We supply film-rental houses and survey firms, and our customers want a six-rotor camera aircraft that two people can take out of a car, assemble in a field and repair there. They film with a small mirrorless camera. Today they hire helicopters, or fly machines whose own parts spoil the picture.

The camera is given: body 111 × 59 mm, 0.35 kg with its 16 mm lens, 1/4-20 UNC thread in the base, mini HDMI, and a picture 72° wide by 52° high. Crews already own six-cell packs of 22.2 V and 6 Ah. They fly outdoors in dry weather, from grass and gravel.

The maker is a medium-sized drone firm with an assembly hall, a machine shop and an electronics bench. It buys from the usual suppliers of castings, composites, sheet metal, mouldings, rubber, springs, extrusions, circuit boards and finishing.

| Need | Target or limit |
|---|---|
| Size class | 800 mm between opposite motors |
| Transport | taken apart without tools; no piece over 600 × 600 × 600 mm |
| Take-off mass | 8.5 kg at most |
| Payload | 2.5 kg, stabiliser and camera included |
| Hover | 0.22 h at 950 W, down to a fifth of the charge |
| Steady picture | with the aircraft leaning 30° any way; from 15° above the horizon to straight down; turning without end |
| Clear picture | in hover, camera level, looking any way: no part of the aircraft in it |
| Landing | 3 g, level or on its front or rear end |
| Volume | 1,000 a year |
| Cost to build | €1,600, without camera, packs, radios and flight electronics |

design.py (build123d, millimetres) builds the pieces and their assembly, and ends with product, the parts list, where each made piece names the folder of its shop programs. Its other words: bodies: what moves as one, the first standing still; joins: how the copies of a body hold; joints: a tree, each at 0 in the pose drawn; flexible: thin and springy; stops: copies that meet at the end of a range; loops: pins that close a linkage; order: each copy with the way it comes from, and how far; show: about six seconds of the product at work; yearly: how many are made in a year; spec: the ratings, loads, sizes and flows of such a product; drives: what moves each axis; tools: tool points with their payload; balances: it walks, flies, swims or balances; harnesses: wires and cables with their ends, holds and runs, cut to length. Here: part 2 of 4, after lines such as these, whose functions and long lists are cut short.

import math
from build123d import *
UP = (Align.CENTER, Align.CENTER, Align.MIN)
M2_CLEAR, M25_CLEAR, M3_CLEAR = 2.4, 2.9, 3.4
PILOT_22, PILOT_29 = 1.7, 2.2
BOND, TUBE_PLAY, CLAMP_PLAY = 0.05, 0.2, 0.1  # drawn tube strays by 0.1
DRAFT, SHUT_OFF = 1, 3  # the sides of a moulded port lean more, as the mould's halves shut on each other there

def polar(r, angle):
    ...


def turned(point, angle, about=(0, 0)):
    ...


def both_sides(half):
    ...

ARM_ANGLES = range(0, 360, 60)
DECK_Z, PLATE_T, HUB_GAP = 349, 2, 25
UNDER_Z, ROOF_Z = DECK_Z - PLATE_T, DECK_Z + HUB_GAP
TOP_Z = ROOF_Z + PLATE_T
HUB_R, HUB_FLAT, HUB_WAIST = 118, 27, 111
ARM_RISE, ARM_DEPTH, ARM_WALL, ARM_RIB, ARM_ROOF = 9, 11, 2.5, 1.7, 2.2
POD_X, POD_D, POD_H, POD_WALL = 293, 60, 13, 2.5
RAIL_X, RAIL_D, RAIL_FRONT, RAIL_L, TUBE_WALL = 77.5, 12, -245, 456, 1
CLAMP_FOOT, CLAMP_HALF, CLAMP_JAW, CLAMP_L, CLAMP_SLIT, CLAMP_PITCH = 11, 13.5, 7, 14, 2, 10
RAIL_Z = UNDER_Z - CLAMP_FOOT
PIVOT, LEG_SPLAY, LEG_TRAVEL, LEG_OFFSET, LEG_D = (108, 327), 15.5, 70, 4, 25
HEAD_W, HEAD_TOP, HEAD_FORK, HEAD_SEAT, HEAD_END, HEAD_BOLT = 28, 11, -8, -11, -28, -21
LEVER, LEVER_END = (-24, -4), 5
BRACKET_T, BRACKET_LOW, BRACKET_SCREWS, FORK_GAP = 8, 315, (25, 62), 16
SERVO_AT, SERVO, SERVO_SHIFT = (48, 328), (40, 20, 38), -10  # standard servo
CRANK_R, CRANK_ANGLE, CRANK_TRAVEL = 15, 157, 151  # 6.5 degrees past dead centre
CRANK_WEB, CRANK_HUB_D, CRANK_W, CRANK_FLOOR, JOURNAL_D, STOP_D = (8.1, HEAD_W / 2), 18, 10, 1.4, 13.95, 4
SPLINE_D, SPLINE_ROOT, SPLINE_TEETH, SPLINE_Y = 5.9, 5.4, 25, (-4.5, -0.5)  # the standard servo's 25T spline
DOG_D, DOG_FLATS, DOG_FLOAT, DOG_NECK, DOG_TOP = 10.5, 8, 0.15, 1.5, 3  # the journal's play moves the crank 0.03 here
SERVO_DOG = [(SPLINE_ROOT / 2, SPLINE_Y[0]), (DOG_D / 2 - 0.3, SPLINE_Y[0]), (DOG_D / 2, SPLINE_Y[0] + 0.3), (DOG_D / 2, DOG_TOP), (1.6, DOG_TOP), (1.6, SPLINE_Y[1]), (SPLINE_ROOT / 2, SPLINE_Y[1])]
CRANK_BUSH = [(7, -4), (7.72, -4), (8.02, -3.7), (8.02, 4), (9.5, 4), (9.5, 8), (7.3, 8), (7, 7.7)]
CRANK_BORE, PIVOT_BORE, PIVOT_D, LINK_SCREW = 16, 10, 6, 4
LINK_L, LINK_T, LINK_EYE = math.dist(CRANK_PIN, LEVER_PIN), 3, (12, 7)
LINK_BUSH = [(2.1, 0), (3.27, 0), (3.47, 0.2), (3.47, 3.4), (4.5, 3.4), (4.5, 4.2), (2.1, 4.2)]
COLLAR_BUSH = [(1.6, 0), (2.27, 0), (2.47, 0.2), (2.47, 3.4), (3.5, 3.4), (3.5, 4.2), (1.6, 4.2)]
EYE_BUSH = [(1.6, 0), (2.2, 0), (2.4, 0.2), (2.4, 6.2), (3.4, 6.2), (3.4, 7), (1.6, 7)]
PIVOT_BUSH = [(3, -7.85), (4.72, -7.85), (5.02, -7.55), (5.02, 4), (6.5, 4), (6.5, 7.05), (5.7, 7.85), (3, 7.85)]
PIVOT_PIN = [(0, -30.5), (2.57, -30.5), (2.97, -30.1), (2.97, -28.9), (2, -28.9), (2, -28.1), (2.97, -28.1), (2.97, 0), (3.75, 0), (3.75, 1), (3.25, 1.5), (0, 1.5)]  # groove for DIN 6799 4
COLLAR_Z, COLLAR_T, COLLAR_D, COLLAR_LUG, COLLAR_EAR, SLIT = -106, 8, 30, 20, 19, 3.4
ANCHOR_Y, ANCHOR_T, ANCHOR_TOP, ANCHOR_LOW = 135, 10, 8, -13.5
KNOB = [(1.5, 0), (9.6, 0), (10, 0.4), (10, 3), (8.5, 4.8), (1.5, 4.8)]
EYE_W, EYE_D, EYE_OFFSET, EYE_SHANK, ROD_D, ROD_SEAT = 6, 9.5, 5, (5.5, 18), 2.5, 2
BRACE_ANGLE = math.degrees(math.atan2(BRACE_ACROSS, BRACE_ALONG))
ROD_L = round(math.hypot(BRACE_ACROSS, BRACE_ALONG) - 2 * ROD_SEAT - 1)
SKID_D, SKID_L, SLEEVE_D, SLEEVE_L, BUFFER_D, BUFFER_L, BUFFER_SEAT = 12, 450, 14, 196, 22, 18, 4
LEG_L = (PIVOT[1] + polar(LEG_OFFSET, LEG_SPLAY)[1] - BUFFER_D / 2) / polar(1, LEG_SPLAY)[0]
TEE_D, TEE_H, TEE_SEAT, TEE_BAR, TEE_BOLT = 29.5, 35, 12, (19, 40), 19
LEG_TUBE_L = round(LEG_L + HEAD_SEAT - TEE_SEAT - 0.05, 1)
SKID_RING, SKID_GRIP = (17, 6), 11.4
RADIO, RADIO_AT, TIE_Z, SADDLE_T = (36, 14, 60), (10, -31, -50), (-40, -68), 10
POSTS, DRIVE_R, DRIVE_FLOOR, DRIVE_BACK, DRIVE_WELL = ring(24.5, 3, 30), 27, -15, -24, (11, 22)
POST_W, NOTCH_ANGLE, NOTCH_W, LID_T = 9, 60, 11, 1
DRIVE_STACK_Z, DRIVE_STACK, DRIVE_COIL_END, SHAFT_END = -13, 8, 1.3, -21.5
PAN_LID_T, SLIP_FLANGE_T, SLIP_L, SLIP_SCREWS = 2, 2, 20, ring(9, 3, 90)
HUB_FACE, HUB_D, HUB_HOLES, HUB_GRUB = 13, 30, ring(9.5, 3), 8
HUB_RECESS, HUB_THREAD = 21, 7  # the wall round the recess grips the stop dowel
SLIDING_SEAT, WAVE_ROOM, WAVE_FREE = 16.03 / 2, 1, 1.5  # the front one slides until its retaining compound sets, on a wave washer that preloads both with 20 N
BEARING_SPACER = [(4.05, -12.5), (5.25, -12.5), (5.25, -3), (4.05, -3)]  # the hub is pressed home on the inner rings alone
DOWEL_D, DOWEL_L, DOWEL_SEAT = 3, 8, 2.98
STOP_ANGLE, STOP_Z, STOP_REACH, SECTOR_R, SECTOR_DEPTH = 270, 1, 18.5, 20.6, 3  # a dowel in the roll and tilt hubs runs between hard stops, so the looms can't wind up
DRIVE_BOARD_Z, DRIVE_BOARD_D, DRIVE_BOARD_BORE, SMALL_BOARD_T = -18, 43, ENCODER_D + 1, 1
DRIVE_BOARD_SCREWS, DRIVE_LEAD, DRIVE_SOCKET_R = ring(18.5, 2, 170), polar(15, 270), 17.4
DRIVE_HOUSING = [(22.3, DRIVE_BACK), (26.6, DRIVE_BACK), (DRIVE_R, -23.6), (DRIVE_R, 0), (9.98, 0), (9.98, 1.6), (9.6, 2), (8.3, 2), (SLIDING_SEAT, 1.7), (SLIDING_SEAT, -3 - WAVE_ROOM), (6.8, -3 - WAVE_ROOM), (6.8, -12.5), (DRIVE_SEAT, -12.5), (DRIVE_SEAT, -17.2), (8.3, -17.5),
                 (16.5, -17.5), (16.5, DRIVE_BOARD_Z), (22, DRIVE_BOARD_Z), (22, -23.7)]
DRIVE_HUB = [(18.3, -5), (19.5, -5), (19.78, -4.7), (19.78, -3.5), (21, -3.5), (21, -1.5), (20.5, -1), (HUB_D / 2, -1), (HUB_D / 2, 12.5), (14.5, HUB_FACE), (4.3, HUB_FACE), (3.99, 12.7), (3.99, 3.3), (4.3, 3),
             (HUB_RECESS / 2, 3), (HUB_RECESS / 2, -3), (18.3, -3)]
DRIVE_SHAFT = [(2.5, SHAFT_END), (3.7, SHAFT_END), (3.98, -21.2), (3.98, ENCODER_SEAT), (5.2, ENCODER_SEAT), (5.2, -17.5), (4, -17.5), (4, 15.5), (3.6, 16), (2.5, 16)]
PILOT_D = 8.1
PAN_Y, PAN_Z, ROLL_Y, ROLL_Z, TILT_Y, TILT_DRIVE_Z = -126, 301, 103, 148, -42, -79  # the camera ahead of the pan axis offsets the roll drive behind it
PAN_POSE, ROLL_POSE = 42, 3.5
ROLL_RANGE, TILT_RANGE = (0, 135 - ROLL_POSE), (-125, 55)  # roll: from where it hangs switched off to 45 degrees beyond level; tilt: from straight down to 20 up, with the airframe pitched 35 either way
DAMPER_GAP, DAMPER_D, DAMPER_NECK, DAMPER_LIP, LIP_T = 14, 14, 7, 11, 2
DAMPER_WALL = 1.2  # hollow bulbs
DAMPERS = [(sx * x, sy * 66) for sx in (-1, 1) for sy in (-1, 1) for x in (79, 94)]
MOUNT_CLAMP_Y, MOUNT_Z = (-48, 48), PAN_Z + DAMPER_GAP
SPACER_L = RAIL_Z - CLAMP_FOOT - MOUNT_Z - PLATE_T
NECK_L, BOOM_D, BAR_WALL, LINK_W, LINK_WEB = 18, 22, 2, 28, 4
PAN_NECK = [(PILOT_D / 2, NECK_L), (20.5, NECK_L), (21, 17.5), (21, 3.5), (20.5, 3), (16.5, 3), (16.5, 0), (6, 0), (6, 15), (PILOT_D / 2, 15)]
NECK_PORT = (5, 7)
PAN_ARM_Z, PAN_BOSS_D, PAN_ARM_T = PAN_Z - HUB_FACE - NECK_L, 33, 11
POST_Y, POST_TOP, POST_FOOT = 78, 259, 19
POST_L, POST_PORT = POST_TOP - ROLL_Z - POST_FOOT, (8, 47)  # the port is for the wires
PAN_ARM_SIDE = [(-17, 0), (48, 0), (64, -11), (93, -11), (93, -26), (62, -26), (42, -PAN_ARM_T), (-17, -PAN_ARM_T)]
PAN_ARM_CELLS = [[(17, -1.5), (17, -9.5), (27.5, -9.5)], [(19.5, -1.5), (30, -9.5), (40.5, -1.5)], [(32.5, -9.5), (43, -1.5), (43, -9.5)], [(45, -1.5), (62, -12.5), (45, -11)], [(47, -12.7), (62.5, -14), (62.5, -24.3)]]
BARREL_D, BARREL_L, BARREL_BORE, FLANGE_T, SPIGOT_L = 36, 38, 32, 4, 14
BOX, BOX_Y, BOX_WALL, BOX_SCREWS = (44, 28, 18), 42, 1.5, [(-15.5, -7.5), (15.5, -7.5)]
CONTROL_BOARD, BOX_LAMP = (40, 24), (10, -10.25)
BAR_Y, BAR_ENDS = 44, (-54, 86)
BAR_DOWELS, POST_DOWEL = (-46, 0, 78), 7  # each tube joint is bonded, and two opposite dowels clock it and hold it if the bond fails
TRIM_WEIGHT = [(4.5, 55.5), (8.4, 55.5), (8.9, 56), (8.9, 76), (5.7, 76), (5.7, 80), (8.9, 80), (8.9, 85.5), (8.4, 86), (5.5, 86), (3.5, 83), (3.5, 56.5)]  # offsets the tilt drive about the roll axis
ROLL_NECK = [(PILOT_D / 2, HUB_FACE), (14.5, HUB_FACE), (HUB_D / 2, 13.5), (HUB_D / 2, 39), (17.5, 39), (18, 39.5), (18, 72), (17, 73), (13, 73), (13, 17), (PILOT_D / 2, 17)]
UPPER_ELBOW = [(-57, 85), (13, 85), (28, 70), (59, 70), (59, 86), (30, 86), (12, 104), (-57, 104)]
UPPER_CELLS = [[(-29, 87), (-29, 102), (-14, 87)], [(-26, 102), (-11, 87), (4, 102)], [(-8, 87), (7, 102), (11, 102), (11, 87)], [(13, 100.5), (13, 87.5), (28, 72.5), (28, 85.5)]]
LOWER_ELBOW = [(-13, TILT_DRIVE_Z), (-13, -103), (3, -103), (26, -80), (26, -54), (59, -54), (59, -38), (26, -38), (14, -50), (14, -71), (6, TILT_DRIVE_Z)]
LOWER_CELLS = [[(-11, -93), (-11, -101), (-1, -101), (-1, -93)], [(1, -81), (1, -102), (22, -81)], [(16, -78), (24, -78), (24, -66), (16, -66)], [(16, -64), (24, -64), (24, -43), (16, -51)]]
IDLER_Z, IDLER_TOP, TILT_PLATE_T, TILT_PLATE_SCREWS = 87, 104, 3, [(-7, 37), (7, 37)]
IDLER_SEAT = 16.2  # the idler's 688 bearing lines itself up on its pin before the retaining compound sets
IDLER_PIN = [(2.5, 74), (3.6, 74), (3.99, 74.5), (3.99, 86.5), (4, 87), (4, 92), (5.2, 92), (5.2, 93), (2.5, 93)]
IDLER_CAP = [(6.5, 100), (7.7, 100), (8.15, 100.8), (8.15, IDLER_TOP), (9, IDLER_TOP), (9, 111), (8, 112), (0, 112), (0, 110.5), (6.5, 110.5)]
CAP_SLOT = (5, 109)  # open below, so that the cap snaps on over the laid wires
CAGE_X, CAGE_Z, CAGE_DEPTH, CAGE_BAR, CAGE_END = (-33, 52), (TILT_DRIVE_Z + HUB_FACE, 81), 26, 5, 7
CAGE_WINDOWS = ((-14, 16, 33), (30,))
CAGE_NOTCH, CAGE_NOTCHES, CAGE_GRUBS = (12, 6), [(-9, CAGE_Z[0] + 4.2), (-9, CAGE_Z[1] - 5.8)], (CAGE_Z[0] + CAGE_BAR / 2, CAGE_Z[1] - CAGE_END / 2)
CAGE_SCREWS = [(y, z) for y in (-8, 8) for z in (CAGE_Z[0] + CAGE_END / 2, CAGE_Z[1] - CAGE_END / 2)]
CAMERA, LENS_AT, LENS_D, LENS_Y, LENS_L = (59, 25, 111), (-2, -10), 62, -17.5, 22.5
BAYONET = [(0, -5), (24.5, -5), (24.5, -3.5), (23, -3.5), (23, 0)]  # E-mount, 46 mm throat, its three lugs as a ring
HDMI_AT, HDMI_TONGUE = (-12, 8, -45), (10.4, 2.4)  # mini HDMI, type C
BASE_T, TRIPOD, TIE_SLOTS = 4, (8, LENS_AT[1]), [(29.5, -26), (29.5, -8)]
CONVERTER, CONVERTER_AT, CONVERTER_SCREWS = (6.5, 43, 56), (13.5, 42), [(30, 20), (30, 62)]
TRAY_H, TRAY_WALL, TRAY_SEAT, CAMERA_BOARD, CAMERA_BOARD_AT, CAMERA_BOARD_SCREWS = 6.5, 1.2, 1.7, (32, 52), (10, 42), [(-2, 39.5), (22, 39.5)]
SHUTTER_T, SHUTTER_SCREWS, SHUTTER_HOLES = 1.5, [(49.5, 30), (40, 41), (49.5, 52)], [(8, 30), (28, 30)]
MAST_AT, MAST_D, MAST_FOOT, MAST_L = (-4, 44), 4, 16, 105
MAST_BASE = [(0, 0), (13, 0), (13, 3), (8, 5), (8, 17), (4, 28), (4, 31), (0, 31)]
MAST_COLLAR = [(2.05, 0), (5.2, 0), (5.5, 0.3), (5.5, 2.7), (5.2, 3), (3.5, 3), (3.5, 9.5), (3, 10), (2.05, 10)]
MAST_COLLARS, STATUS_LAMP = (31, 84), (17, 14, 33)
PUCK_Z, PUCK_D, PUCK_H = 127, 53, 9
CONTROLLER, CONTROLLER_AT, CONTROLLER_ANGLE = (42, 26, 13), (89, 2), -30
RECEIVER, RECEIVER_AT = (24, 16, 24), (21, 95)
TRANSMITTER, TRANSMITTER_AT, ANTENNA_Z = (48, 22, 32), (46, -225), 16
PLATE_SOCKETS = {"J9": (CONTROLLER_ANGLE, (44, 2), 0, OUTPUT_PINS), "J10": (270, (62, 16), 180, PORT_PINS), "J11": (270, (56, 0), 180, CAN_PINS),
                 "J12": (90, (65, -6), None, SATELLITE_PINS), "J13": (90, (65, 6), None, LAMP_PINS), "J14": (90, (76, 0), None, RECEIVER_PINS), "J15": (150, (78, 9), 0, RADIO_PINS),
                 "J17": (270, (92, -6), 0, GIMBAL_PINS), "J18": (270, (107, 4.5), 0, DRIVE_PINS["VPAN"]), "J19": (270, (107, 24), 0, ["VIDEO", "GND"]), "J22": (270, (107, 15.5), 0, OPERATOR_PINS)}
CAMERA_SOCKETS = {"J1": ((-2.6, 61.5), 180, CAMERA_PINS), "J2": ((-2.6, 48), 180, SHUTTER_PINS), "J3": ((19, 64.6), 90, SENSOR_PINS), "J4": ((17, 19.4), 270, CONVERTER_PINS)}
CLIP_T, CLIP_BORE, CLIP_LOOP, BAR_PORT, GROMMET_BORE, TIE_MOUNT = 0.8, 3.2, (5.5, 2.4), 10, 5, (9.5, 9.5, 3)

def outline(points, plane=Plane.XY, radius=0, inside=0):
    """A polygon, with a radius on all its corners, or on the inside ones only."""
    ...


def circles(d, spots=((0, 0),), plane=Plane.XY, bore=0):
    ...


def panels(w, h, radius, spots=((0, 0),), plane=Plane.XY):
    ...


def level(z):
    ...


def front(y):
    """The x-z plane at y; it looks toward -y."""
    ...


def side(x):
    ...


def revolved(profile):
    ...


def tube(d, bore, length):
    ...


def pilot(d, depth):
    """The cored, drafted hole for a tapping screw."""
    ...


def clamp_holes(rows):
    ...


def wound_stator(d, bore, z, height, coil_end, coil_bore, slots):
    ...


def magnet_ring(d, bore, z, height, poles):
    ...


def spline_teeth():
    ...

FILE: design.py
def make_servo_output():
    start, tip = SPLINE_Y
    with BuildPart() as shaft:
        extrude(circles(SPLINE_D, plane=front(start - 0.2)), 6.7)
        extrude(outline(spline_teeth(), front(tip)), tip - start + 0.2)
        extrude(circles(3, plane=front(tip)), 7, mode=Mode.SUBTRACT)
    return shaft.part


def make_servo_dog():
    """It is screwed onto the servo's spline; two flats turn the crank, and its round head keeps the crank in its bush."""
    with BuildPart() as dog:
        revolve(outline(SERVO_DOG, Plane.XZ), Axis.Z)
        extrude(panels(DOG_D, 2, 0, [(0, s * (DOG_FLATS / 2 + 1)) for s in (1, -1)], level(DOG_NECK)), SPLINE_Y[0] - DOG_NECK, mode=Mode.SUBTRACT)
        extrude(outline(spline_teeth(), level(SPLINE_Y[1])), SPLINE_Y[0] - SPLINE_Y[1], mode=Mode.SUBTRACT)
    return dog.part


def dog_pocket(plane=Plane.XY):
    with BuildSketch(plane) as pocket:
        Circle(DOG_D / 2 + DOG_FLOAT)
        Rectangle(JOURNAL_D, DOG_FLATS + 2 * DOG_FLOAT, mode=Mode.INTERSECT)
    return pocket.sketch


def make_crank():
    back, face = CRANK_WEB
    with BuildPart() as crank:
        with BuildSketch(front(face)) as profile:
            Circle(CRANK_HUB_D / 2)
            with Locations((CRANK_R / 2, 0)):
                SlotCenterToCenter(CRANK_R, CRANK_W)
            fillet(profile.vertices().filter_by(lambda v: 1 < v.X < CRANK_HUB_D / 2), 5.5)
        extrude(amount=face - back)
        extrude(circles(JOURNAL_D, plane=front(back)), back + BRACKET_T / 2)
        extrude(dog_pocket(front(CRANK_FLOOR)), BRACKET_T, mode=Mode.SUBTRACT)
        extrude(circles(DOG_D + 0.5, plane=front(face)), face - CRANK_FLOOR, mode=Mode.SUBTRACT)
        extrude(circles(LINK_SCREW, [(CRANK_R, 0)], front(face)), face - back, mode=Mode.SUBTRACT)
    return crank.part


def make_link():
    with BuildPart() as link:
        with BuildSketch():
            with Locations((LINK_L / 2, 0)):
                SlotCenterToCenter(LINK_L, LINK_EYE[0])
        extrude(amount=LINK_T)
        with Locations((0, 0), (LINK_L, 0)):
            Hole(LINK_EYE[1] / 2)
    return link.part


def make_link_bush():
    return revolved(LINK_BUSH)


def make_crank_bush():
    return revolved(CRANK_BUSH)


def make_collar_bush():
    return revolved(COLLAR_BUSH)


def make_eye_bush():
    return revolved(EYE_BUSH)


def make_pivot_bush():
    return revolved(PIVOT_BUSH)


def make_pivot_pin():
    return revolved(PIVOT_PIN)


def make_leg_head():
    inner, outer = LEG_OFFSET - HEAD_W / 2, LEG_OFFSET + HEAD_W / 2
    with BuildPart() as head:
        with BuildSketch(Plane.XZ) as profile:
            Polygon((LEVER[0] - LEVER_END, HEAD_FORK), (outer, HEAD_FORK), (outer, HEAD_TOP), (inner + 1, HEAD_TOP), (LEVER[0] - LEVER_END, 0), align=None)
            fillet(profile.vertices().filter_by(lambda v: v.Y > HEAD_FORK or v.X < 0), 4)
        extrude(amount=HEAD_W / 2, both=True)
        extrude(circles(HEAD_W - 0.2, [(LEG_OFFSET, 0)], level(HEAD_END)), HEAD_FORK - HEAD_END)
        extrude(circles(LEG_D + TUBE_PLAY, [(LEG_OFFSET, 0)], level(HEAD_END)), HEAD_SEAT - HEAD_END, mode=Mode.SUBTRACT)
        extrude(panels(60, FORK_GAP, 0, plane=level(HEAD_FORK)), 30, mode=Mode.SUBTRACT)
        extrude(circles(PIVOT_D, plane=Plane.XZ), HEAD_W, both=True, mode=Mode.SUBTRACT)
        extrude(circles(LINK_SCREW, [LEVER], Plane.XZ), -HEAD_W, mode=Mode.SUBTRACT)
        extrude(circles(3.2, [(0, HEAD_BOLT)], Plane.YZ), HEAD_W, both=True, mode=Mode.SUBTRACT)
    return head.part


LEG_TUBE_HOLES = (HEAD_SEAT - HEAD_BOLT, LEG_L + HEAD_SEAT - TEE_BOLT)


def make_leg_tube():
    with BuildPart() as leg:
        extrude(circles(LEG_D, bore=LEG_D - 2 * TUBE_WALL), LEG_TUBE_L)
        extrude(circles(3.2, [(0, z) for z in LEG_TUBE_HOLES], Plane.YZ), LEG_D, both=True, mode=Mode.SUBTRACT)
    return leg.part


def make_leg_collar():
    with BuildPart() as collar:
        with BuildSketch():
            Circle(COLLAR_D / 2)
            Rectangle(COLLAR_LUG + 4, COLLAR_T, align=(Align.MAX, Align.CENTER))
            Rectangle(COLLAR_EAR + 4, 12, align=(Align.MIN, Align.CENTER))
            Circle((LEG_D + CLAMP_PLAY) / 2, mode=Mode.SUBTRACT)
            Rectangle(COLLAR_D, SLIT, align=(Align.MIN, Align.CENTER), mode=Mode.SUBTRACT)
        extrude(amount=COLLAR_T / 2, both=True)
        extrude(circles(3.2, [(-COLLAR_LUG, 0)], Plane.XZ), 7, both=True, mode=Mode.SUBTRACT)
        extrude(circles(3, [(COLLAR_EAR, 0)], Plane.XZ), -7, mode=Mode.SUBTRACT)
        extrude(circles(M3_CLEAR, [(COLLAR_EAR, 0)], Plane.XZ), 7, mode=Mode.SUBTRACT)
    return collar.part


ANCHOR_PIN = (PIVOT[0] - RAIL_X, PIVOT[1] - RAIL_Z)


def make_brace_anchor():
    x, z = ANCHOR_PIN
    with BuildPart() as anchor:
        with BuildSketch(Plane.XZ):
            add(outline([(-9, ANCHOR_LOW), (x + 4.5, ANCHOR_LOW), (x + 4.5, z + 4.5), (15, -SLIT / 2 - 1), (15, ANCHOR_TOP), (-9, ANCHOR_TOP)], radius=2))
            Circle((RAIL_D + CLAMP_PLAY) / 2, mode=Mode.SUBTRACT)
            Rectangle(20, SLIT, align=(Align.MIN, Align.CENTER), mode=Mode.SUBTRACT)
            with Locations(ANCHOR_PIN):
                Circle(1.5, mode=Mode.SUBTRACT)
        extrude(amount=ANCHOR_T / 2, both=True)
        with Locations((CLAMP_PITCH, 0)):
            Hole(M3_CLEAR / 2)
    return anchor.part


def make_clamp_knob():
    return revolved(KNOB)


EYE_SHANK_PLANE = Plane((EYE_OFFSET, 0, 0), x_dir=(0, 1, 0), z_dir=(polar(1, BRACE_ANGLE)[1], 0, polar(1, BRACE_ANGLE)[0]))


def eye_skin():
    with BuildPart() as skin:
        with BuildSketch(Plane.XZ):
            Circle(EYE_D / 2)
            Rectangle(EYE_D, EYE_W, align=(Align.MAX, Align.CENTER), mode=Mode.INTERSECT)
        revolve(axis=Axis.Z)
        with Locations(EYE_SHANK_PLANE):
            add(revolved([(0, -2.5), (1.2, -2.5), (EYE_SHANK[0] / 2, 0), (EYE_SHANK[0] / 2, EYE_SHANK[1]), (0, EYE_SHANK[1])]))
    return skin.part


def make_brace_eye():
    with BuildPart() as eye:
        add(eye_skin())
        Hole(2.5)
        extrude(circles(ROD_D + 2 * BOND, plane=EYE_SHANK_PLANE.offset(ROD_SEAT)), EYE_SHANK[1], mode=Mode.SUBTRACT)
    return eye.part


def make_brace_rod():
    return tube(ROD_D, 0, ROD_L)


def tee_skin():
    with BuildPart() as skin:
        revolve(outline([(0, 0), (8, 0), (TEE_D / 2, TEE_SEAT - 2), (TEE_D / 2, TEE_H), (0, TEE_H)], Plane.YZ), Axis.Z)
        extrude(circles(TEE_BAR[0], plane=Plane.XZ), TEE_BAR[1] / 2, both=True)
        extrude(circles(7, [(0, TEE_BOLT)], Plane.YZ), TEE_D / 2 + 0.5, both=True)
        for way in (1, -1):
            extrude(circles(TEE_BAR[0] + 1.4, plane=front(way * TEE_BAR[1] / 2)), way * 2.5)
        extrude(outline([(-18.5, 8), (18.5, 8), (14.5, 25), (-14.5, 25)], Plane.YZ), 1, both=True)
    return skin.part


def tee_cores():
    """The leg's socket, and half of the skid's bore."""
    r, bore = (LEG_D + TUBE_PLAY) / 2, (SLEEVE_D + TUBE_PLAY) / 2
    with BuildPart() as socket:
        revolve(outline([(0, 9), (10.5, 9), (r - 1.2, TEE_SEAT), (r, TEE_SEAT), (r + 0.22, TEE_H), (0, TEE_H)], Plane.YZ), Axis.Z)
    with BuildPart() as half:
        revolve(outline([(0, 0), (bore, 0), (bore + 0.2, TEE_BAR[1] / 2), (0, TEE_BAR[1] / 2)]), Axis.Y)
    return socket.part, half.part


def make_tee():
    socket, half = tee_cores()
    with BuildPart() as tee:
        add(tee_skin())
        add(socket, mode=Mode.SUBTRACT)
        with PolarLocations(0, 2):
            add(half, mode=Mode.SUBTRACT)
        extrude(circles(3.2, [(0, TEE_BOLT)], Plane.YZ), TEE_D, both=True, mode=Mode.SUBTRACT)
    return tee.part


def make_skid():
    return tube(SKID_D, SKID_D - 2 * TUBE_WALL, SKID_L)


def make_skid_sleeve():
    return tube(SLEEVE_D, SKID_D + TUBE_PLAY, SLEEVE_L)


def make_skid_ring():
    return tube(SKID_RING[0], SKID_GRIP, SKID_RING[1])


def make_skid_buffer():
    r, end = BUFFER_D / 2, BUFFER_L / 2
    with BuildPart() as buffer:
        with BuildSketch(Plane.XZ):
            with BuildLine():
                Polyline((r - 2.5, end), (r - 4, end), (r - 4.6, end - 0.6), (0, end - 0.6), (0, BUFFER_SEAT), (SKID_GRIP / 2, BUFFER_SEAT), (SKID_GRIP / 2, -end), (r - 2.5, -end))
                ThreePointArc((r - 2.5, -end), (r, 0), (r - 2.5, end))
            make_face()
            with Locations((r - 0.2, -4), (r - 0.2, 4)):
                Circle(0.7, mode=Mode.SUBTRACT)
        revolve(axis=Axis.Z)
    return buffer.part


def make_radio_saddle():
    back = RADIO_AT[1] + RADIO[1] / 2
    with BuildPart() as saddle:
        extrude(outline([(-10, back), (10, back), (10, -6), (-10, -6)]), SADDLE_T)
        Hole(LEG_D / 2)
    return saddle.part


def make_radio_tie():
    with BuildPart() as tie:
        for grow, mode in ((1, Mode.ADD), (0, Mode.SUBTRACT)):
            r, x, y = LEG_D / 2 + grow, RADIO_AT[0] - LEG_OFFSET, RADIO_AT[1]
            w, h = RADIO[0] / 2 + grow, RADIO[1] / 2 + grow
            with BuildSketch():
                with BuildLine():
                    Polyline(polar(r, 180), (x - w, y + h), (x - w, y - h), (x + w, y - h), (x + w, y + h - grow / 2), polar(r, 29))
                    ThreePointArc(polar(r, 29), (0, r), polar(r, 180))
                make_face()
            extrude(amount=1.8, both=True, mode=mode)
    return tie.part


def make_data_radio():
    with BuildPart() as radio:
        Box(*RADIO)
        fillet(radio.edges().filter_by(Axis.Y), 3)
    return radio.part


def make_radio_aerial():
    return revolved([(0, 0), (4, 0), (4, -12), (1.8, -16), (1.8, -188), (3, -192), (3, -202), (1.2, -208), (0, -208)])


# ---------------------------------------------------------------- gimbal mount
def make_mount_plate():
    quarter = [(0, 60), (62, 60), (70, 74), (102, 74), (102, 58), (93, 54), (93, 40), (82, 30), (82, 0)]
    half = quarter[1:-1] + [(x, -y) for x, y in quarter[-2:0:-1]]
    with BuildPart() as plate:
        extrude(outline(half + [(-x, -y) for x, y in half], radius=4), PLATE_T)
        extrude(panels(122, 88, 20), PLATE_T, mode=Mode.SUBTRACT)
        with Locations(*DAMPERS):
            Hole(DAMPER_NECK / 2)
        with Locations(*clamp_holes(MOUNT_CLAMP_Y)):
            Hole(1.6)
    return plate.part


PAN_POSTS = [(x, -y) for x, y in POSTS]


def make_damper_plate():
    quarter = [(14, 42), (52, 75), (102, 75), (102, 55), (63, 55), (40, 16)]
    half = quarter + [(x, -y) for x, y in quarter[::-1]]
    with BuildPart() as plate:
        extrude(outline(half + [(-x, -y) for x, y in half], radius=6), PLATE_T)
        Hole(BARREL_BORE / 2)
        with Locations(*DAMPERS):
            Hole(DAMPER_NECK / 2)
        with Locations(*PAN_POSTS):
            Hole(M25_CLEAR / 2)
    return plate.part


def damper_core(top):
    """The hollow of the bulb and its necks, from the lower end up to `top`."""
    bore, shoulder, end = DAMPER_NECK / 2 - DAMPER_WALL, DAMPER_GAP / 2 - DAMPER_WALL, DAMPER_GAP / 2 + PLATE_T + LIP_T
    with BuildPart() as core:
        with BuildSketch(Plane.XZ):
            with BuildLine():
                Polyline((bore + 1.8, shoulder), (bore, shoulder), (bore, top), (0, top), (0, -end), (bore, -end), (bore, -shoulder), (bore + 1.8, -shoulder))
                ThreePointArc((bore + 1.8, -shoulder), (DAMPER_D / 2 - DAMPER_WALL, 0), (bore + 1.8, shoulder))
            make_face()
        revolve(axis=Axis.Z)
    return core.part


def make_damper():
    end, neck, lip = DAMPER_GAP / 2, DAMPER_NECK / 2, DAMPER_LIP / 2
    top = [(lip, end - 1.5), (lip, end), (neck, end), (neck, end + PLATE_T), (lip, end + PLATE_T), (lip - 0.3, end + PLATE_T + 1), (neck + 0.5, end + PLATE_T + LIP_T), (0, end + PLATE_T + LIP_T)]
    with BuildPart() as damper:
        with BuildSketch(Plane.XZ):
            with BuildLine():
                Polyline(*top, *[(r, -z) for r, z in top[::-1]])
                ThreePointArc((lip, 1.5 - end), (DAMPER_D / 2, 0), top[0])
            make_face()
        revolve(axis=Axis.Z)
        add(damper_core(DAMPER_GAP), mode=Mode.SUBTRACT)
    return damper.part


def make_mount_spacer():
    return tube(6, 4, SPACER_L)


# ---------------------------------------------------------------- gimbal drive
def make_drive_housing():
    with BuildPart() as housing:
        revolve(outline(DRIVE_HOUSING, Plane.XZ), Axis.Z)
        with BuildSketch():
            Circle(DRIVE_R + 1)
            with PolarLocations(DRIVE_R, 3, 30):
                Rectangle(14, POST_W, mode=Mode.SUBTRACT)
            Circle(DRIVE_WELL[1])
            Circle(DRIVE_WELL[0], mode=Mode.SUBTRACT)
        extrude(amount=DRIVE_FLOOR, mode=Mode.SUBTRACT)
        extrude(circles(30, bore=19.96), DRIVE_STACK_Z, mode=Mode.SUBTRACT)
        with BuildSketch(level(DRIVE_BACK)):
            with PolarLocations(DRIVE_R - 2, 1, NOTCH_ANGLE):
                Rectangle(9, NOTCH_W)
        extrude(amount=DRIVE_BOARD_Z - DRIVE_BACK, mode=Mode.SUBTRACT)
        extrude(circles(2.5, POSTS), -8, mode=Mode.SUBTRACT)
        extrude(circles(2.5, POSTS, level(DRIVE_BACK)), 8, mode=Mode.SUBTRACT)
        with Locations(*DRIVE_BOARD_SCREWS):
            Hole(1)
        with Locations(DRIVE_LEAD):
            Hole(3)
    return housing.part


def make_drive_hub():
    with BuildPart() as hub:
        revolve(outline(DRIVE_HUB, Plane.XZ), Axis.Z)
        extrude(circles(3, HUB_HOLES, level(HUB_FACE)), -HUB_THREAD, mode=Mode.SUBTRACT)
        extrude(circles(3, [(0, HUB_GRUB)], Plane.YZ), -HUB_D, mode=Mode.SUBTRACT)
        extrude(circles(DOWEL_SEAT, plane=Plane((0, 0, STOP_Z), z_dir=(*polar(1, STOP_ANGLE), 0))), HUB_D, mode=Mode.SUBTRACT)
    return hub.part


def make_drive_shaft():
    return revolved(DRIVE_SHAFT)


def make_bearing_spacer():
    return revolved(BEARING_SPACER)


def make_wave_washer():
    """Three waves, at its free height."""
    thickness = 0.2
    wave = lambda angle: (WAVE_ROOM - thickness + polar(WAVE_FREE - thickness, 3 * angle)[0]) / 2
    rims = [Edge.make_spline([(*polar(r, angle), wave(angle)) for angle in range(0, 360, 15)], periodic=True) for r in (6.5, 7.9)]
    with BuildPart() as washer:
        add(Solid.extrude(Face.make_surface_from_curves(*rims), (0, 0, thickness)))
    return washer.part


def stop_sector(first, last):
    """The room beside a drive's hub that its dowel sweeps from one stop to the other."""
    ends = [turned((r, s * DOWEL_D / 2), STOP_ANGLE + angle) for angle, s, r in ((last, 1, 40), (last, 1, 10), (first, -1, 10), (first, -1, 40))]
    with BuildSketch() as sector:
        Polygon(*ends, polar(40, STOP_ANGLE + (first + last) / 2), align=None)
        Circle(SECTOR_R, mode=Mode.INTERSECT)
        fillet(sector.edges().filter_by(GeomType.LINE).vertices().filter_by(lambda v: math.hypot(v.X, v.Y) > STOP_REACH), 2.1)
    return sector.sketch


def make_drive_stator():
    return wound_stator(35, 20, DRIVE_STACK_Z, DRIVE_STACK, DRIVE_COIL_END, 23, 24)


def make_drive_rotor():
    with BuildPart() as rotor:
        extrude(circles(42, plane=level(-13.5), bore=39.6), 10)
        add(magnet_ring(40, 35.6, DRIVE_STACK_Z - 0.1, DRIVE_STACK, 22))
    return rotor.part


def make_drive_board():
    with BuildPart() as board:
        extrude(circles(DRIVE_BOARD_D, bore=DRIVE_BOARD_BORE), SMALL_BOARD_T)
        with Locations(*[(x, -y) for x, y in DRIVE_BOARD_SCREWS]):
            Hole(1.1)
    return board.part


def make_drive_cover(thickness=LID_T):
    with BuildPart() as cover:
        extrude(circles(2 * DRIVE_R, bore=7), thickness)
        with Locations(*POSTS):
            Hole(1.35)
    return cover.part


def make_pan_cover():
    with BuildPart() as cover:
        add(make_drive_cover(PAN_LID_T))
        with Locations(*[(x, -y) for x, y in SLIP_SCREWS]):
            Hole(1)
    return cover.part


def make_slip_ring_case():
    with BuildPart() as case:
        revolve(outline([(2.55, 0), (12, 0), (12, SLIP_FLANGE_T), (6.25, SLIP_FLANGE_T), (6.25, SLIP_L), (0, SLIP_L), (0, 6), (2.55, 6)], Plane.XZ), Axis.Z)
        with Locations(*SLIP_SCREWS):
            Hole(M2_CLEAR / 2)
    return case.part


def make_slip_ring_rotor():
    return revolved([(0, -9), (2.48, -9), (2.48, 5.95), (0, 5.95)])


# ---------------------------------------------------------------- gimbal links
def make_pan_neck():
    with BuildPart() as neck:
        revolve(outline(PAN_NECK, Plane.XZ), Axis.Z)
        with Locations(*[turned(p, -90) for p in HUB_HOLES]):
            Hole(1.6)
        extrude(circles(NECK_PORT[0], [(0, NECK_PORT[1])], Plane.XZ), -25, mode=Mode.SUBTRACT)
    return neck.part


def lattice_link(profile, cells, ends, dowel_z, play=BOND, boss=0):
    """A link of the gimbal: its side profile, rounded ends, and pockets from both sides down to a web."""
    with BuildPart() as link:
        with BuildSketch() as plan:
            with Locations((0, sum(ends) / 2)):
                SlotCenterToCenter(ends[1] - ends[0], LINK_W, rotation=90)
            if boss:
                Circle(boss / 2)
                fillet(plan.vertices().filter_by(lambda v: 1 < v.Y < boss), 10)
        extrude(amount=120, both=True)
        extrude(outline(profile, Plane.YZ, inside=3.2), LINK_W, both=True, mode=Mode.INTERSECT)
        for cell in cells:
            for way in (1, -1):
                extrude(outline(cell, side(way * LINK_WEB / 2), 2.1), way * LINK_W, mode=Mode.SUBTRACT)
        with Locations((0, ends[1])):
            Hole((BOOM_D + play) / 2, 120)
        extrude(circles(DOWEL_SEAT, [(ends[1], dowel_z)], Plane.YZ), LINK_W, both=True, mode=Mode.SUBTRACT)
    return link.part


def make_pan_arm():
    with BuildPart() as arm:
        add(lattice_link(PAN_ARM_SIDE, PAN_ARM_CELLS, (0, POST_Y), POST_TOP - POST_DOWEL - PAN_ARM_Z, TUBE_PLAY, PAN_BOSS_D))
        with Locations(*[turned(p, -90) for p in HUB_HOLES]):
            Hole(1.6)
        extrude(circles(6, [turned(p, -90) for p in HUB_HOLES], level(-PAN_ARM_T)), 4, mode=Mode.SUBTRACT)
    return arm.part


def make_gimbal_post():
    with BuildPart() as post:
        extrude(circles(BOOM_D, bore=BOOM_D - 2 * TUBE_WALL), POST_L)
        extrude(circles(DOWEL_D, [(0, POST_DOWEL), (0, POST_L - POST_DOWEL)], Plane.YZ), BOOM_D, both=True, mode=Mode.SUBTRACT)
        extrude(circles(POST_PORT[0], [(0, POST_PORT[1])], Plane.XZ), -BOOM_D, mode=Mode.SUBTRACT)
    return post.part

def make_roll_barrel():
    """It carries the roll drive on its flange, the control box on its tab, and the post on its spigot."""
    spigot, top = [(0, ROLL_Y - POST_Y)], BOX_Y + BOX[1] / 2
    with BuildPart() as barrel:
        with BuildSketch() as flange:
            Circle(DRIVE_R)
            with Locations((0, top / 2)):
                RectangleRounded(BOX[0], top, 3)
            fillet(flange.vertices().filter_by(lambda v: 10 < v.Y < DRIVE_R), 8)
        extrude(amount=FLANGE_T)
        with BuildSketch():
            Circle(BARREL_D / 2)
            tangent = math.degrees(math.atan2(POST_FOOT, BOOM_D / 2) - math.acos(BARREL_D / 2 / math.hypot(POST_FOOT, BOOM_D / 2)))
            Polygon(polar(BARREL_D / 2, 180 - tangent), polar(BARREL_D / 2, tangent), (BOOM_D / 2, POST_FOOT), (-BOOM_D / 2, POST_FOOT), align=None)
        extrude(amount=BARREL_L)
        extrude(circles(BOOM_D - 2 * TUBE_WALL - TUBE_PLAY, spigot, front(POST_FOOT), bore=15), -SPIGOT_L)
        extrude(circles(DOWEL_SEAT, [(POST_FOOT + POST_DOWEL, ROLL_Y - POST_Y)], Plane.YZ), BOOM_D, both=True, mode=Mode.SUBTRACT)
        Hole(BARREL_BORE / 2)
        extrude(stop_sector(*(ROLL_POSE + angle for angle in ROLL_RANGE)), SECTOR_DEPTH, mode=Mode.SUBTRACT)
        extrude(panels(CONTROL_BOARD[0] - 3, 14, 3, [(0, BOX_Y + 3.5)]), 2.5, mode=Mode.SUBTRACT)
        extrude(circles(M25_CLEAR, POSTS), FLANGE_T, mode=Mode.SUBTRACT)
        extrude(circles(M2_CLEAR, [(x, BOX_Y + y) for x, y in BOX_SCREWS]), FLANGE_T, mode=Mode.SUBTRACT)
    return barrel.part


BOX_PORTS = [((-9, BOX[1] / 2), (12.5, 6)), ((4.5, BOX[1] / 2), (9.5, 6)), ((BOX[0] / 2, 3.3), (6, 14.5))]


def box_skin():
    with BuildPart() as skin:
        extrude(panels(BOX[0], BOX[1], 3), -BOX[2], taper=DRAFT)
        fillet(skin.edges().group_by(Axis.Z)[0], 2)
    return skin.part


def box_room():
    depth = BOX[2] - BOX_WALL
    with BuildPart() as room:
        extrude(panels(BOX[0] - 2 * BOX_WALL, BOX[1] - 2 * BOX_WALL, 1.5), -depth, taper=DRAFT)
        fillet(room.edges().group_by(Axis.Z)[0], BOX_WALL / 2)
        for spot, size in BOX_PORTS:
            extrude(panels(*size, 0, [spot]), -5, taper=SHUT_OFF)
        with Locations(*[(x, y, -depth) for x, y in BOX_SCREWS]):
            Cone(2.6, 2.3, depth - SMALL_BOARD_T, align=UP, mode=Mode.SUBTRACT)
        with Locations(*BOX_SCREWS):
            add(pilot(PILOT_22, -7))
        with Locations(BOX_LAMP):
            add(pilot(2, -BOX[2]))
    return room.part


def make_control_box():
    with BuildPart() as box:
        add(box_skin())
        add(box_room(), mode=Mode.SUBTRACT)
    return box.part


def make_gimbal_board():
    with BuildPart() as board:
        extrude(panels(*CONTROL_BOARD, 2), SMALL_BOARD_T)
        with Locations(*[(x, -y) for x, y in BOX_SCREWS]):
            Hole(M2_CLEAR / 2)
    return board.part


def make_roll_neck():
    with BuildPart() as neck:
        revolve(outline(ROLL_NECK, Plane.XZ), Axis.Z)
        extrude(circles(BOOM_D + BOND, [(0, ROLL_Y - BAR_Y)], Plane.XZ), BARREL_D, both=True, mode=Mode.SUBTRACT)
        extrude(circles(DOWEL_SEAT, [(0, ROLL_Y - BAR_Y)], Plane.YZ), BARREL_D, both=True, mode=Mode.SUBTRACT)
        extrude(circles(3.2, HUB_HOLES, level(HUB_FACE)), 5, mode=Mode.SUBTRACT)
    return neck.part


def make_crossbar():
    """Its wire port goes right through: the loom is drawn out at the neck's open end, and fed up and down the bar from there."""
    with BuildPart() as bar:
        extrude(circles(BOOM_D, plane=level(BAR_ENDS[0]), bore=BOOM_D - 2 * BAR_WALL), BAR_ENDS[1] - BAR_ENDS[0])
        extrude(circles(BAR_PORT, plane=Plane.XZ), BOOM_D, both=True, mode=Mode.SUBTRACT)
        extrude(circles(DOWEL_D, [(0, z) for z in BAR_DOWELS], Plane.YZ), BOOM_D, both=True, mode=Mode.SUBTRACT)
    return bar.part


def make_trim_weight():
    return revolved(TRIM_WEIGHT)


def make_upper_elbow():
    with BuildPart() as elbow:
        add(lattice_link(UPPER_ELBOW, UPPER_CELLS, (TILT_Y, BAR_Y), BAR_DOWELS[2]))
        with Locations((0, TILT_Y, IDLER_TOP)):
            CounterBoreHole(6.5, IDLER_SEAT / 2, IDLER_TOP - IDLER_Z)
    return elbow.part


def make_lower_elbow():
    with BuildPart() as elbow:
        add(lattice_link(LOWER_ELBOW, LOWER_CELLS, (TILT_Y, BAR_Y), BAR_DOWELS[0]))
        extrude(circles(3, [(x, TILT_Y + y) for x, y in TILT_PLATE_SCREWS], level(TILT_DRIVE_Z)), -8, mode=Mode.SUBTRACT)
    return elbow.part


def make_tilt_plate():
    with BuildPart() as plate:
        with BuildSketch():
            Circle(DRIVE_R + 1.5)
            with Locations((0, 23)):
                RectangleRounded(LINK_W, 46, 3)
        extrude(amount=TILT_PLATE_T)
        Hole(BARREL_BORE / 2)
        extrude(stop_sector(*TILT_RANGE), TILT_PLATE_T, mode=Mode.SUBTRACT)
        with Locations(*POSTS):
            Hole(M25_CLEAR / 2)
        with Locations(*TILT_PLATE_SCREWS):
            Hole(M3_CLEAR / 2)
    return plate.part


def make_idler_pin():
    return revolved(IDLER_PIN)


def make_idler_cap():
    with BuildPart() as cap:
        revolve(outline(IDLER_CAP, Plane.XZ), Axis.Z)
        extrude(panels(CAP_SLOT[0], 10, 0, [(0, 5)], level(CAP_SLOT[1])), -10, mode=Mode.SUBTRACT)
    return cap.part


def make_camera_cage():
    (left, right), (low, top), bar, face = CAGE_X, CAGE_Z, CAGE_BAR, front(-CAGE_DEPTH / 2)
    outside = [(left, low), (right - 8, low), (right, low + 8), (right, top - 8), (right - 8, top), (left, top)]
    inside = [(left, top - CAGE_END), (8, top - CAGE_END), (12, top - bar), (right - 10, top - bar), (right - bar, top - 10),
              (right - bar, low + 10), (right - 10, low + bar), (left + 16, low + bar), (left + 12, low + CAGE_END), (left, low + CAGE_END)]
    with BuildPart() as cage:
        extrude(outline(outside + inside, Plane.XZ, inside=5.5), CAGE_DEPTH / 2, both=True)
        extrude(circles(8, plane=level(top)), -CAGE_END, mode=Mode.SUBTRACT)
        extrude(circles(14, [(x, 0) for x in CAGE_WINDOWS[0]], level(top)), -CAGE_END, mode=Mode.SUBTRACT)
        extrude(circles(14, [(x, 0) for x in CAGE_WINDOWS[1]], level(low)), bar, mode=Mode.SUBTRACT)
        extrude(circles(PILOT_D, plane=level(low)), bar, mode=Mode.SUBTRACT)
        extrude(circles(3.2, HUB_HOLES, level(low)), bar, mode=Mode.SUBTRACT)
        extrude(circles(3, [(0, z) for z in CAGE_GRUBS], Plane.XZ), CAGE_DEPTH, mode=Mode.SUBTRACT)
        extrude(panels(*CAGE_NOTCH, 2.1, CAGE_NOTCHES, face), -2, mode=Mode.SUBTRACT)
        x, z = SHUTTER_SCREWS[1]
        extrude(outline([(u, z + v) for u, v in both_sides([(x - 4, 4), (right - bar, 4), (right - bar, 11), (right, 11)])], face, inside=5.5), -6)
        extrude(circles(3, CAGE_SCREWS, side(left)), 9, mode=Mode.SUBTRACT)
        extrude(circles(2.5, SHUTTER_SCREWS, face), -7, mode=Mode.SUBTRACT)
    return cage.part


def make_camera_base():
    """Drawn flat: x runs back along the camera, y along the tilt axis, and the camera stands on its top face."""
    (low, top), half = CAGE_Z, CAGE_DEPTH / 2
    cells = [[(-9, -55), (12, -55), (2, -45)], [(-9, -52), (0, -43), (-9, -33)], [(-7, -32), (2, -41), (12, -32)], [(4, -43), (14, -53), (14, -33)], [(17, -52), (31, -40), (31, -32), (17, -32)]]
    with BuildPart() as base:
        extrude(outline([(-half, low), (half, low), (half + 2, low + 8), (35, low + 24), (35, top - 12), (half, top), (-half, top)], radius=2), BASE_T)
        for cell in cells:
            extrude(outline(cell, radius=1.5), BASE_T, mode=Mode.SUBTRACT)
        extrude(panels(7, 15, 2, [(x, y) for x in (-5, 21) for y in (-19, -1)]), BASE_T, mode=Mode.SUBTRACT)
        extrude(panels(30, 23, 4, [(8, 26), (8, 53)]), BASE_T, mode=Mode.SUBTRACT)
        extrude(panels(4, 6, 1.5, TIE_SLOTS), BASE_T, mode=Mode.SUBTRACT)
        with Locations(TRIPOD):
            Hole(3.3)  # for the 1/4-20 UNC tripod screw
        with Locations(*CAGE_SCREWS, *CONVERTER_SCREWS):
            Hole(1.6)
        with Locations(*CAMERA_BOARD_SCREWS):
            Hole(1)
    return base.part


def make_camera_tray():
    """It hangs under the camera base, and the video converter is its lid."""
    with BuildPart() as tray:
        extrude(panels(*CONVERTER[1:], 3, [CONVERTER_AT], level(-TRAY_H)), TRAY_H, taper=DRAFT)
        add(tray_room(), mode=Mode.SUBTRACT)
    return tray.part


def tray_room():
    rim, depth = level(-TRAY_H), TRAY_H - TRAY_WALL
    with BuildPart() as room:
        extrude(panels(*(size - 2 * TRAY_WALL for size in CONVERTER[1:]), 1.8, [CONVERTER_AT], rim), depth, taper=DRAFT)
        for spot, mouth, pins in CAMERA_SOCKETS.values():
            extrude(outline([turned(p, mouth, spot) for p in both_sides([(0, len(pins) / 2 + 1.7), (7, len(pins) / 2 + 1.7)])], rim), depth - 1.2, taper=SHUT_OFF)
        extrude(circles(6, CONVERTER_SCREWS, rim), depth, taper=-DRAFT, mode=Mode.SUBTRACT)
        extrude(circles(5, CAMERA_BOARD_SCREWS), -TRAY_SEAT, mode=Mode.SUBTRACT)
        extrude(circles(M3_CLEAR, CONVERTER_SCREWS, rim), TRAY_H, taper=0.6)
        extrude(circles(M2_CLEAR, CAMERA_BOARD_SCREWS), -TRAY_SEAT)
    return room.part


def make_camera_board():
    with BuildPart() as board:
        extrude(panels(*CAMERA_BOARD, 2, [(CAMERA_BOARD_AT[0], -CAMERA_BOARD_AT[1])]), SMALL_BOARD_T)
        with Locations(*[(x, -y) for x, y in CAMERA_BOARD_SCREWS]):
            Hole(1.1)
    return board.part


def make_shutter_bracket():
    with BuildPart() as bracket:
        extrude(panels(52, 32, 4, [(27.5, 41)]), SHUTTER_T)
        extrude(panels(10, 6, 2.5, [(40, 31), (40, 51)]), SHUTTER_T, mode=Mode.SUBTRACT)
        extrude(panels(10, 3, 1.4, [SHUTTER_SCREWS[1]]), SHUTTER_T, mode=Mode.SUBTRACT)
        with Locations(*SHUTTER_SCREWS, *SHUTTER_HOLES):
            Hole(M25_CLEAR / 2)
    return bracket.part


# ---------------------------------------------------------------- camera and its units, in the cage's frame
def make_camera():
    middle = (CAGE_X[0] + CAMERA[0] / 2, 10.5)
    with BuildPart() as camera:
        extrude(panels(CAMERA[0], CAMERA[2], 5, [middle], Plane.XZ), -CAMERA[1])
        fillet(camera.edges().group_by(Axis.Y)[0], 2)
        extrude(panels(24, 28, 8, [(-0.5, 51)], side(CAGE_X[0] + 1)), CAMERA[0] - 8)
        extrude(circles(LENS_D - 1, [LENS_AT], front(4)), 4 - LENS_Y)
        extrude(panels(44, 76, 2, [(middle[0], -2)], front(CAMERA[1])), -2)
        extrude(circles(10, [(4, 52)], side(CAGE_X[0] + CAMERA[0] - 8)), 10)
        extrude(panels(16, 1.2, 0.5, [(-18, 45), (-18, 57)], front(-12.9)), -2)  # ribs of the grip
        extrude(circles(4, [(21, 25)], front(2)), 2.6)  # focus lamp
        extrude(circles(6, [(-27, -38)], front(2)), 4)  # lens release
        extrude(circles(8, [(19, -47)], front(10), 4), 2)  # strap lug
        extrude(circles(6.35, [TRIPOD], side(CAGE_X[0])), 6, mode=Mode.SUBTRACT)
        extrude(panels(*HDMI_TONGUE, 0.5, [HDMI_AT[:2]], level(HDMI_AT[2])), 6, mode=Mode.SUBTRACT)
        with Locations(front(LENS_Y)), Locations(LENS_AT):
            add(revolved([*BAYONET, (0, 0)]), mode=Mode.SUBTRACT)
    return camera.part


def make_hdmi_plug():
    with BuildPart() as plug:
        add(cased_unit((34, 14, 9)))
        extrude(panels(HDMI_TONGUE[0], HDMI_TONGUE[1] + 0.04, 0.5), -6)
    return plug.part


def make_lens():
    r = LENS_D / 2
    return revolved([*BAYONET, (r, 0), (r, 7), (r - 0.6, 7.3), (r, 7.6), (r, 17), (r - 2, 18), (r - 2, LENS_L), (26, LENS_L), (26, 21), (24.5, 21), (24.5, LENS_L), (23.5, LENS_L), (23, 20), (20.5, 20), (20.3, 19.4), (18, 19.5), (17.5, 18.5), (11, 17.5), (10.8, 16.5), (9, 16.5), (8.8, 15.7), (7.5, 15.7), (7.3, 15), (5, 16.2), (0, 16.5)])


def make_tripod_screw():
    return revolved([(0, -9), (3.175, -9), (3.175, 0), (7, 0), (7.5, 0.5), (7.5, 4), (6, 5.5), (0, 6)])


CONVERTER_BACK = CAGE_X[0] - BASE_T - TRAY_H


def make_video_converter():
    face = side(CONVERTER_BACK - CONVERTER[0])
    with BuildPart() as unit:
        extrude(panels(*CONVERTER[1:], 3, [CONVERTER_AT], face), CONVERTER[0])
        chamfer(unit.edges().group_by(Axis.X)[0], 0.6)
        for y in (2, 20):
            extrude(outline([(y - 7, 50), (y + 7, 50), (y, 24)], face), 1, mode=Mode.SUBTRACT)
        extrude(circles(5.5, [(-4, 18)], face, 4), 1.5, mode=Mode.SUBTRACT)
        extrude(circles(1.6, [(-4, 18)], face), 1, mode=Mode.SUBTRACT)
        extrude(circles(3, CONVERTER_SCREWS, side(CONVERTER_BACK)), -CONVERTER[0], mode=Mode.SUBTRACT)
    return unit.part


def make_shutter_unit():
    with BuildPart() as unit:
        extrude(panels(30, 32, 3, [(18, 41)], level(SHUTTER_T)), 9)
        chamfer(unit.edges().group_by(Axis.Z)[-1], 1)
        extrude(circles(3.5, [(7, 29), (29, 29), (7, 53), (29, 53)], level(SHUTTER_T + 9)), 1)
        extrude(circles(2.5, SHUTTER_HOLES, level(SHUTTER_T)), 6, mode=Mode.SUBTRACT)
    return unit.part


def cased_unit(size, radius=2):
    with BuildPart() as unit:
        extrude(panels(size[0], size[1], radius), size[2])
        chamfer(unit.edges().group_by(Axis.Z)[-1], 0.6)
    return unit.part


# ---------------------------------------------------------------- mast and radios
def make_mast_base():
    with BuildPart() as base:
        revolve(outline(MAST_BASE, Plane.XZ), Axis.Z)
        extrude(circles(MAST_D + 2 * BOND, plane=level(MAST_FOOT)), 20, mode=Mode.SUBTRACT)
        extrude(circles(3), 9, mode=Mode.SUBTRACT)
    return base.part


def make_mast():
    return tube(MAST_D, 0, MAST_L)


def make_mast_collar():
    return revolved(MAST_COLLAR)


PUCK_SEAT = [(2.05, -12), (4, -12), (4.2, -8), (15, -7), (24, -2), (24.1, 0), (21.5, 0), (21.4, -1.2), (14.5, -5), (2.05, -6)]


def make_puck_seat():
    return revolved(PUCK_SEAT)


def make_satellite_receiver():
    with BuildPart() as puck:
        Cylinder(PUCK_D / 2, PUCK_H, align=UP)
        fillet(puck.edges().sort_by(Axis.Z)[-1], 6)
        fillet(puck.edges().sort_by(Axis.Z)[0], 2)
    return puck.part


def make_status_lamp():
    with BuildPart() as lamp:
        extrude(panels(*STATUS_LAMP[:2], 1.5, [(-2, 0)]), STATUS_LAMP[2])
        extrude(panels(16, 15, 5, [(9, 20)], front(2)), 11)
        Hole(MAST_D / 2 + BOND)
    return lamp.part


def make_radio_receiver():
    with BuildPart() as receiver:
        add(cased_unit(RECEIVER))
        extrude(panels(8, 12, 1, [(RECEIVER[0] / 2 - 5, 0)]), RECEIVER[2] + 8)
    return receiver.part


def make_receiver_aerial():
    with BuildPart() as aerial:
        add(cased_unit((12, 10, 6)))
        extrude(circles(3, plane=Plane((0, 0, 3), z_dir=(polar(1, 35)[0], 0, polar(1, 35)[1]))), 34)
    return aerial.part


def make_video_transmitter():
    w, d, h = TRANSMITTER
    with BuildPart() as unit:
        extrude(panels(w - 10, d - 2, 1), 9)
        extrude(panels(w, d, 1.5, plane=level(9)), h - 9)
        extrude(panels(2, 6, 0, [(-16 + 5 * k, 20) for k in range(5)], front(-d / 2)), -2, mode=Mode.SUBTRACT)
        extrude(panels(8, 3, 1, [(-12, 5), (-1, 5)], front(1 - d / 2)), -2, mode=Mode.SUBTRACT)
        extrude(circles(6.35, [(0, ANTENNA_Z)], side(-w / 2)), -6)  # SMA socket, 1/4-36
    return unit.part


def make_video_antenna():
    with BuildPart() as antenna:
        revolve(outline([(3.175, 0), (4.5, 0), (4.5, 8), (4, 8), (4, 26), (2.6, 27), (2.6, 42), (0, 42), (0, 6), (3.175, 6)], Plane.XZ), Axis.Z)
        with BuildPart(mode=Mode.PRIVATE) as cap:
            Cylinder(17, 17, align=UP)
            fillet(cap.edges().filter_by(GeomType.CIRCLE), 3)
            Cone(4, 7, 7, align=(Align.CENTER, Align.CENTER, Align.MAX))
            extrude(panels(3, 30, 1.4, plane=level(17)), 1)
        with Locations(Location((1, 1.5, 44), (-18, 14, 0))):
            add(cap.part)
    return antenna.part


# ---------------------------------------------------------------- standard parts
HEADS = {("ISO4762", 2): (3.8, 2), ("ISO4762", 2.5): (4.5, 2.5), ("ISO4762", 3): (5.5, 3), ("ISO4762", 4): (7, 4), ("ISO7380", 2.5): (4.7, 1.4), ("ISO7380", 3): (5.7, 1.65), ("TAPPING", 2.2): (4.2, 1.8), ("TAPPING", 2.9): (5.5, 2.4)}
CLIPS = {3.2: (7, 0.6), 4: (9, 0.7)}
BEARINGS = {684: (4, 5.6, 9, 4), 688: (8, 10.6, 16, 5)}


def make_screw(standard, d, length):
    r, (across, high) = d / 2, HEADS[standard, d]
    tip = [(0.2 * r, -length), (r, 0.8 * d - length)] if standard == "TAPPING" else [(r - 0.3, -length), (r, 0.3 - length)]
    crown = [(across / 2, high - 0.3), (across / 2 - 0.3, high)] if standard == "ISO4762" else [(across / 2, 0.25 * high), (0.4 * across, 0.7 * high), (0.26 * across, high)]
    with BuildPart() as screw:
        revolve(outline([(0, -length), *tip, (r, 0), (across / 2, 0), *crown, (0, high)], Plane.XZ), Axis.Z)
        with BuildSketch(level(high)):
            RegularPolygon(0.38 * d, 6)
        extrude(amount=-0.55 * high, mode=Mode.SUBTRACT)
    return screw.part


def make_grub_screw(length):
    with BuildPart() as screw:
        revolve(outline([(0, -length), (1.15, -length), (1.5, 0.35 - length), (1.5, 0), (0, 0)], Plane.XZ), Axis.Z)
        with BuildSketch():
            RegularPolygon(0.87, 6)
        extrude(amount=-1.5, mode=Mode.SUBTRACT)
    return screw.part


def make_dowel(d, length):
    with BuildPart() as dowel:
        Cylinder(d / 2, length, align=UP)
        chamfer(dowel.edges().filter_by(GeomType.CIRCLE), d / 10)
    return dowel.part


def make_lock_nut():
    with BuildPart() as nut:
        with BuildSketch():
            RegularPolygon(2.75, 6, major_radius=False)
        extrude(amount=2.4)
        Cylinder(2.6, 4, align=UP)
        Hole(1.5)
    return nut.part


def make_cable_clip():
    with BuildPart() as clip:
        extrude(panels(5, 8, 1, [(0, 1.5)]), CLIP_T)
        extrude(circles(CLIP_BORE + 2 * CLIP_T - 0.1, [CLIP_LOOP], Plane.YZ), 2.5, both=True)
        extrude(circles(CLIP_BORE, [CLIP_LOOP], Plane.YZ), 2.5, both=True, mode=Mode.SUBTRACT)
        Hole(1.35)
    return clip.part


def make_tie_mount():
    with BuildPart() as mount:
        add(cased_unit(TIE_MOUNT, 1))
        extrude(panels(3.2, 1.3, 0, [(0, TIE_MOUNT[2] / 2)], Plane.XZ), TIE_MOUNT[1], both=True, mode=Mode.SUBTRACT)
    return mount.part


def make_snap_bush():
    return revolved([(2.7, -2.2), (3.2, -2.2), (3.8, -LID_T), (3.5, -LID_T), (3.5, 0), (4.5, 0), (4.2, 0.8), (3.2, 0.8), (2.7, 0.3)])


def make_cable_bush(d, bore):
    r, inner = d / 2 + 0.02, bore / 2
    return revolved([(inner, -3), (r - 0.2, -3), (r, -2.5), (r, 0), (r + 0.7, 0), (r + 0.7, 0.6), (inner + 0.4, 0.6), (inner, 0.2)])


def make_grommet():
    """A funnel in the crossbar's wall; silicone fixes the loom in it once it is threaded."""
    return revolved([(GROMMET_BORE / 2, -0.8), (GROMMET_BORE / 2 + 1.5, 0.7), (BAR_PORT / 2 + 0.1, 0.7), (BAR_PORT / 2 + 0.1, -1.5), (BAR_PORT / 2 - 0.6, -3), (GROMMET_BORE / 2, -3)])


def make_e_clip(groove):
    outside, thickness = CLIPS[groove]
    with BuildPart() as clip:
        extrude(circles(outside, bore=groove), thickness)
        extrude(panels(outside, 0.84 * groove, 0, [(outside / 2, 0)]), thickness, mode=Mode.SUBTRACT)
    return clip.part


def make_inner_ring(number):
    bore, between, _, width = BEARINGS[number]
    return tube(between, bore, width)


def make_outer_ring(number):
    _, between, outside, width = BEARINGS[number]
    return tube(outside, between + 0.1, width)


# ---------------------------------------------------------------- where each copy lies, what holds it, and when it goes in
# Every screw in a metal thread is set with threadlocker, which is not listed as a join
PLACES, BODIES, JOINS, JOINTS, LOOPS, STOPS, DRIVES = {}, {"frame": []}, [], [], [], [], []
OVER = Rot(180, 0, 0)
TO_X, TO_MINUS_X, TO_Y, TO_MINUS_Y = Rot(0, 90, 0), Rot(0, -90, 0), Rot(-90, 0, 0), Rot(90, 0, 0)
X, Y, Z, MINUS_X, MINUS_Y, MINUS_Z = (1, 0, 0), (0, 1, 0), (0, 0, 1), (-1, 0, 0), (0, -1, 0), (0, 0, -1)


def at(frame, *point):
    return [round(v, 3) for v in (frame * Pos(*point or (0, 0, 0))).position]


def along(frame, way):
    return [round(v, 6) for v in ((frame * Pos(*way)).position - frame.position).normalized()]


def copy(piece, place, body="frame"):
    PLACES.setdefault(piece, []).append(place)
    name = f"{piece}-{len(PLACES[piece])}"
    BODIES.setdefault(body, []).append(name)
    return name


class Steps(list):
    """The steps of one sub-assembly."""

    def __init__(self, name="", body="frame"):
        self.name, self.body = name, body

    def put(self, piece, place, way=Z, travel=40, body=None, **joins):
        """One copy, which comes from `way` in its own frame."""
        name = copy(piece, place, body or self.body)
        self.append({"put": [name], "from": along(place, way), "travel": travel} if self else {"put": [name]})
        JOINS.extend([name, other, kind] for kind, other in joins.items())
        return name

    def each(self, piece, places, way=Z, travel=20, body=None):
        names = [copy(piece, place, body or self.body) for place in places]
        self.append({"put": names, "from": along(places[0], way), "travel": travel})
        return names

    def screws(self, piece, frame, spots, z, turn=Location(), travel=20, body=None):
        return self.each(piece, [frame * Pos(x, y, z) * turn for x, y in spots], travel=travel, body=body)

    def dowels(self, frame, reach, seat):
        """Two opposite dowels along x, whose outer ends stand at `reach`."""
        for turn in (TO_X, TO_MINUS_X):
            self.put("Dowel", frame * turn * Pos(0, 0, reach - DOWEL_L), travel=12, press=seat)

    def unit(self, fixed, moving, place, body, way=Z, travel=40, on=None, **joins):
        """The fixed and the moving part of one bought unit; `on` is the fixed part's body."""
        name = self.put(fixed, place, way, travel, on, **joins)
        self[-1]["put"].append(copy(moving, place, body))
        return name, self[-1]["put"][1]

    def group(self, steps, frame, way=Z, travel=60):
        self.append({"group": steps.name, "steps": list(steps)})
        self.append({"put": ["@" + steps.name], "from": along(frame, way), "travel": travel})


def hinge(name, on, frame, axis=Z, **more):
    JOINTS.append({"name": name, "type": "hinge", "on": on, "moves": name, "at": at(frame), "axis": along(frame, axis), **more})


WORLD = Location()
SOCKETS = [Rot(0, 0, a) * Pos(0, 0, DECK_Z) for a in ARM_ANGLES]
ARMS = [socket * Pos(HUB_R, 0, 0) * Rot(0, -ARM_RISE, 0) for socket in SOCKETS]
PODS = [arm * Pos(POD_X, 0, 0) for arm in ARMS]
SIDES = {"right": WORLD, "left": Rot(0, 0, 180)}
LEGS = {name: frame * Pos(PIVOT[0], 0, PIVOT[1]) * Rot(0, -LEG_SPLAY, 0) for name, frame in SIDES.items()}
SERVOS = {name: frame * Pos(SERVO_AT[0], 0, SERVO_AT[1]) for name, frame in SIDES.items()}
MAST = Pos(*MAST_AT, TOP_Z)
TIE_MOUNT_AT = Rot(0, 0, PLATE_SOCKETS["J15"][0]) * Pos(104, 10, DECK_Z)
FLIGHT_CONTROLLER = Rot(0, 0, CONTROLLER_ANGLE) * Pos(*CONTROLLER_AT, ROOF_Z) * OVER
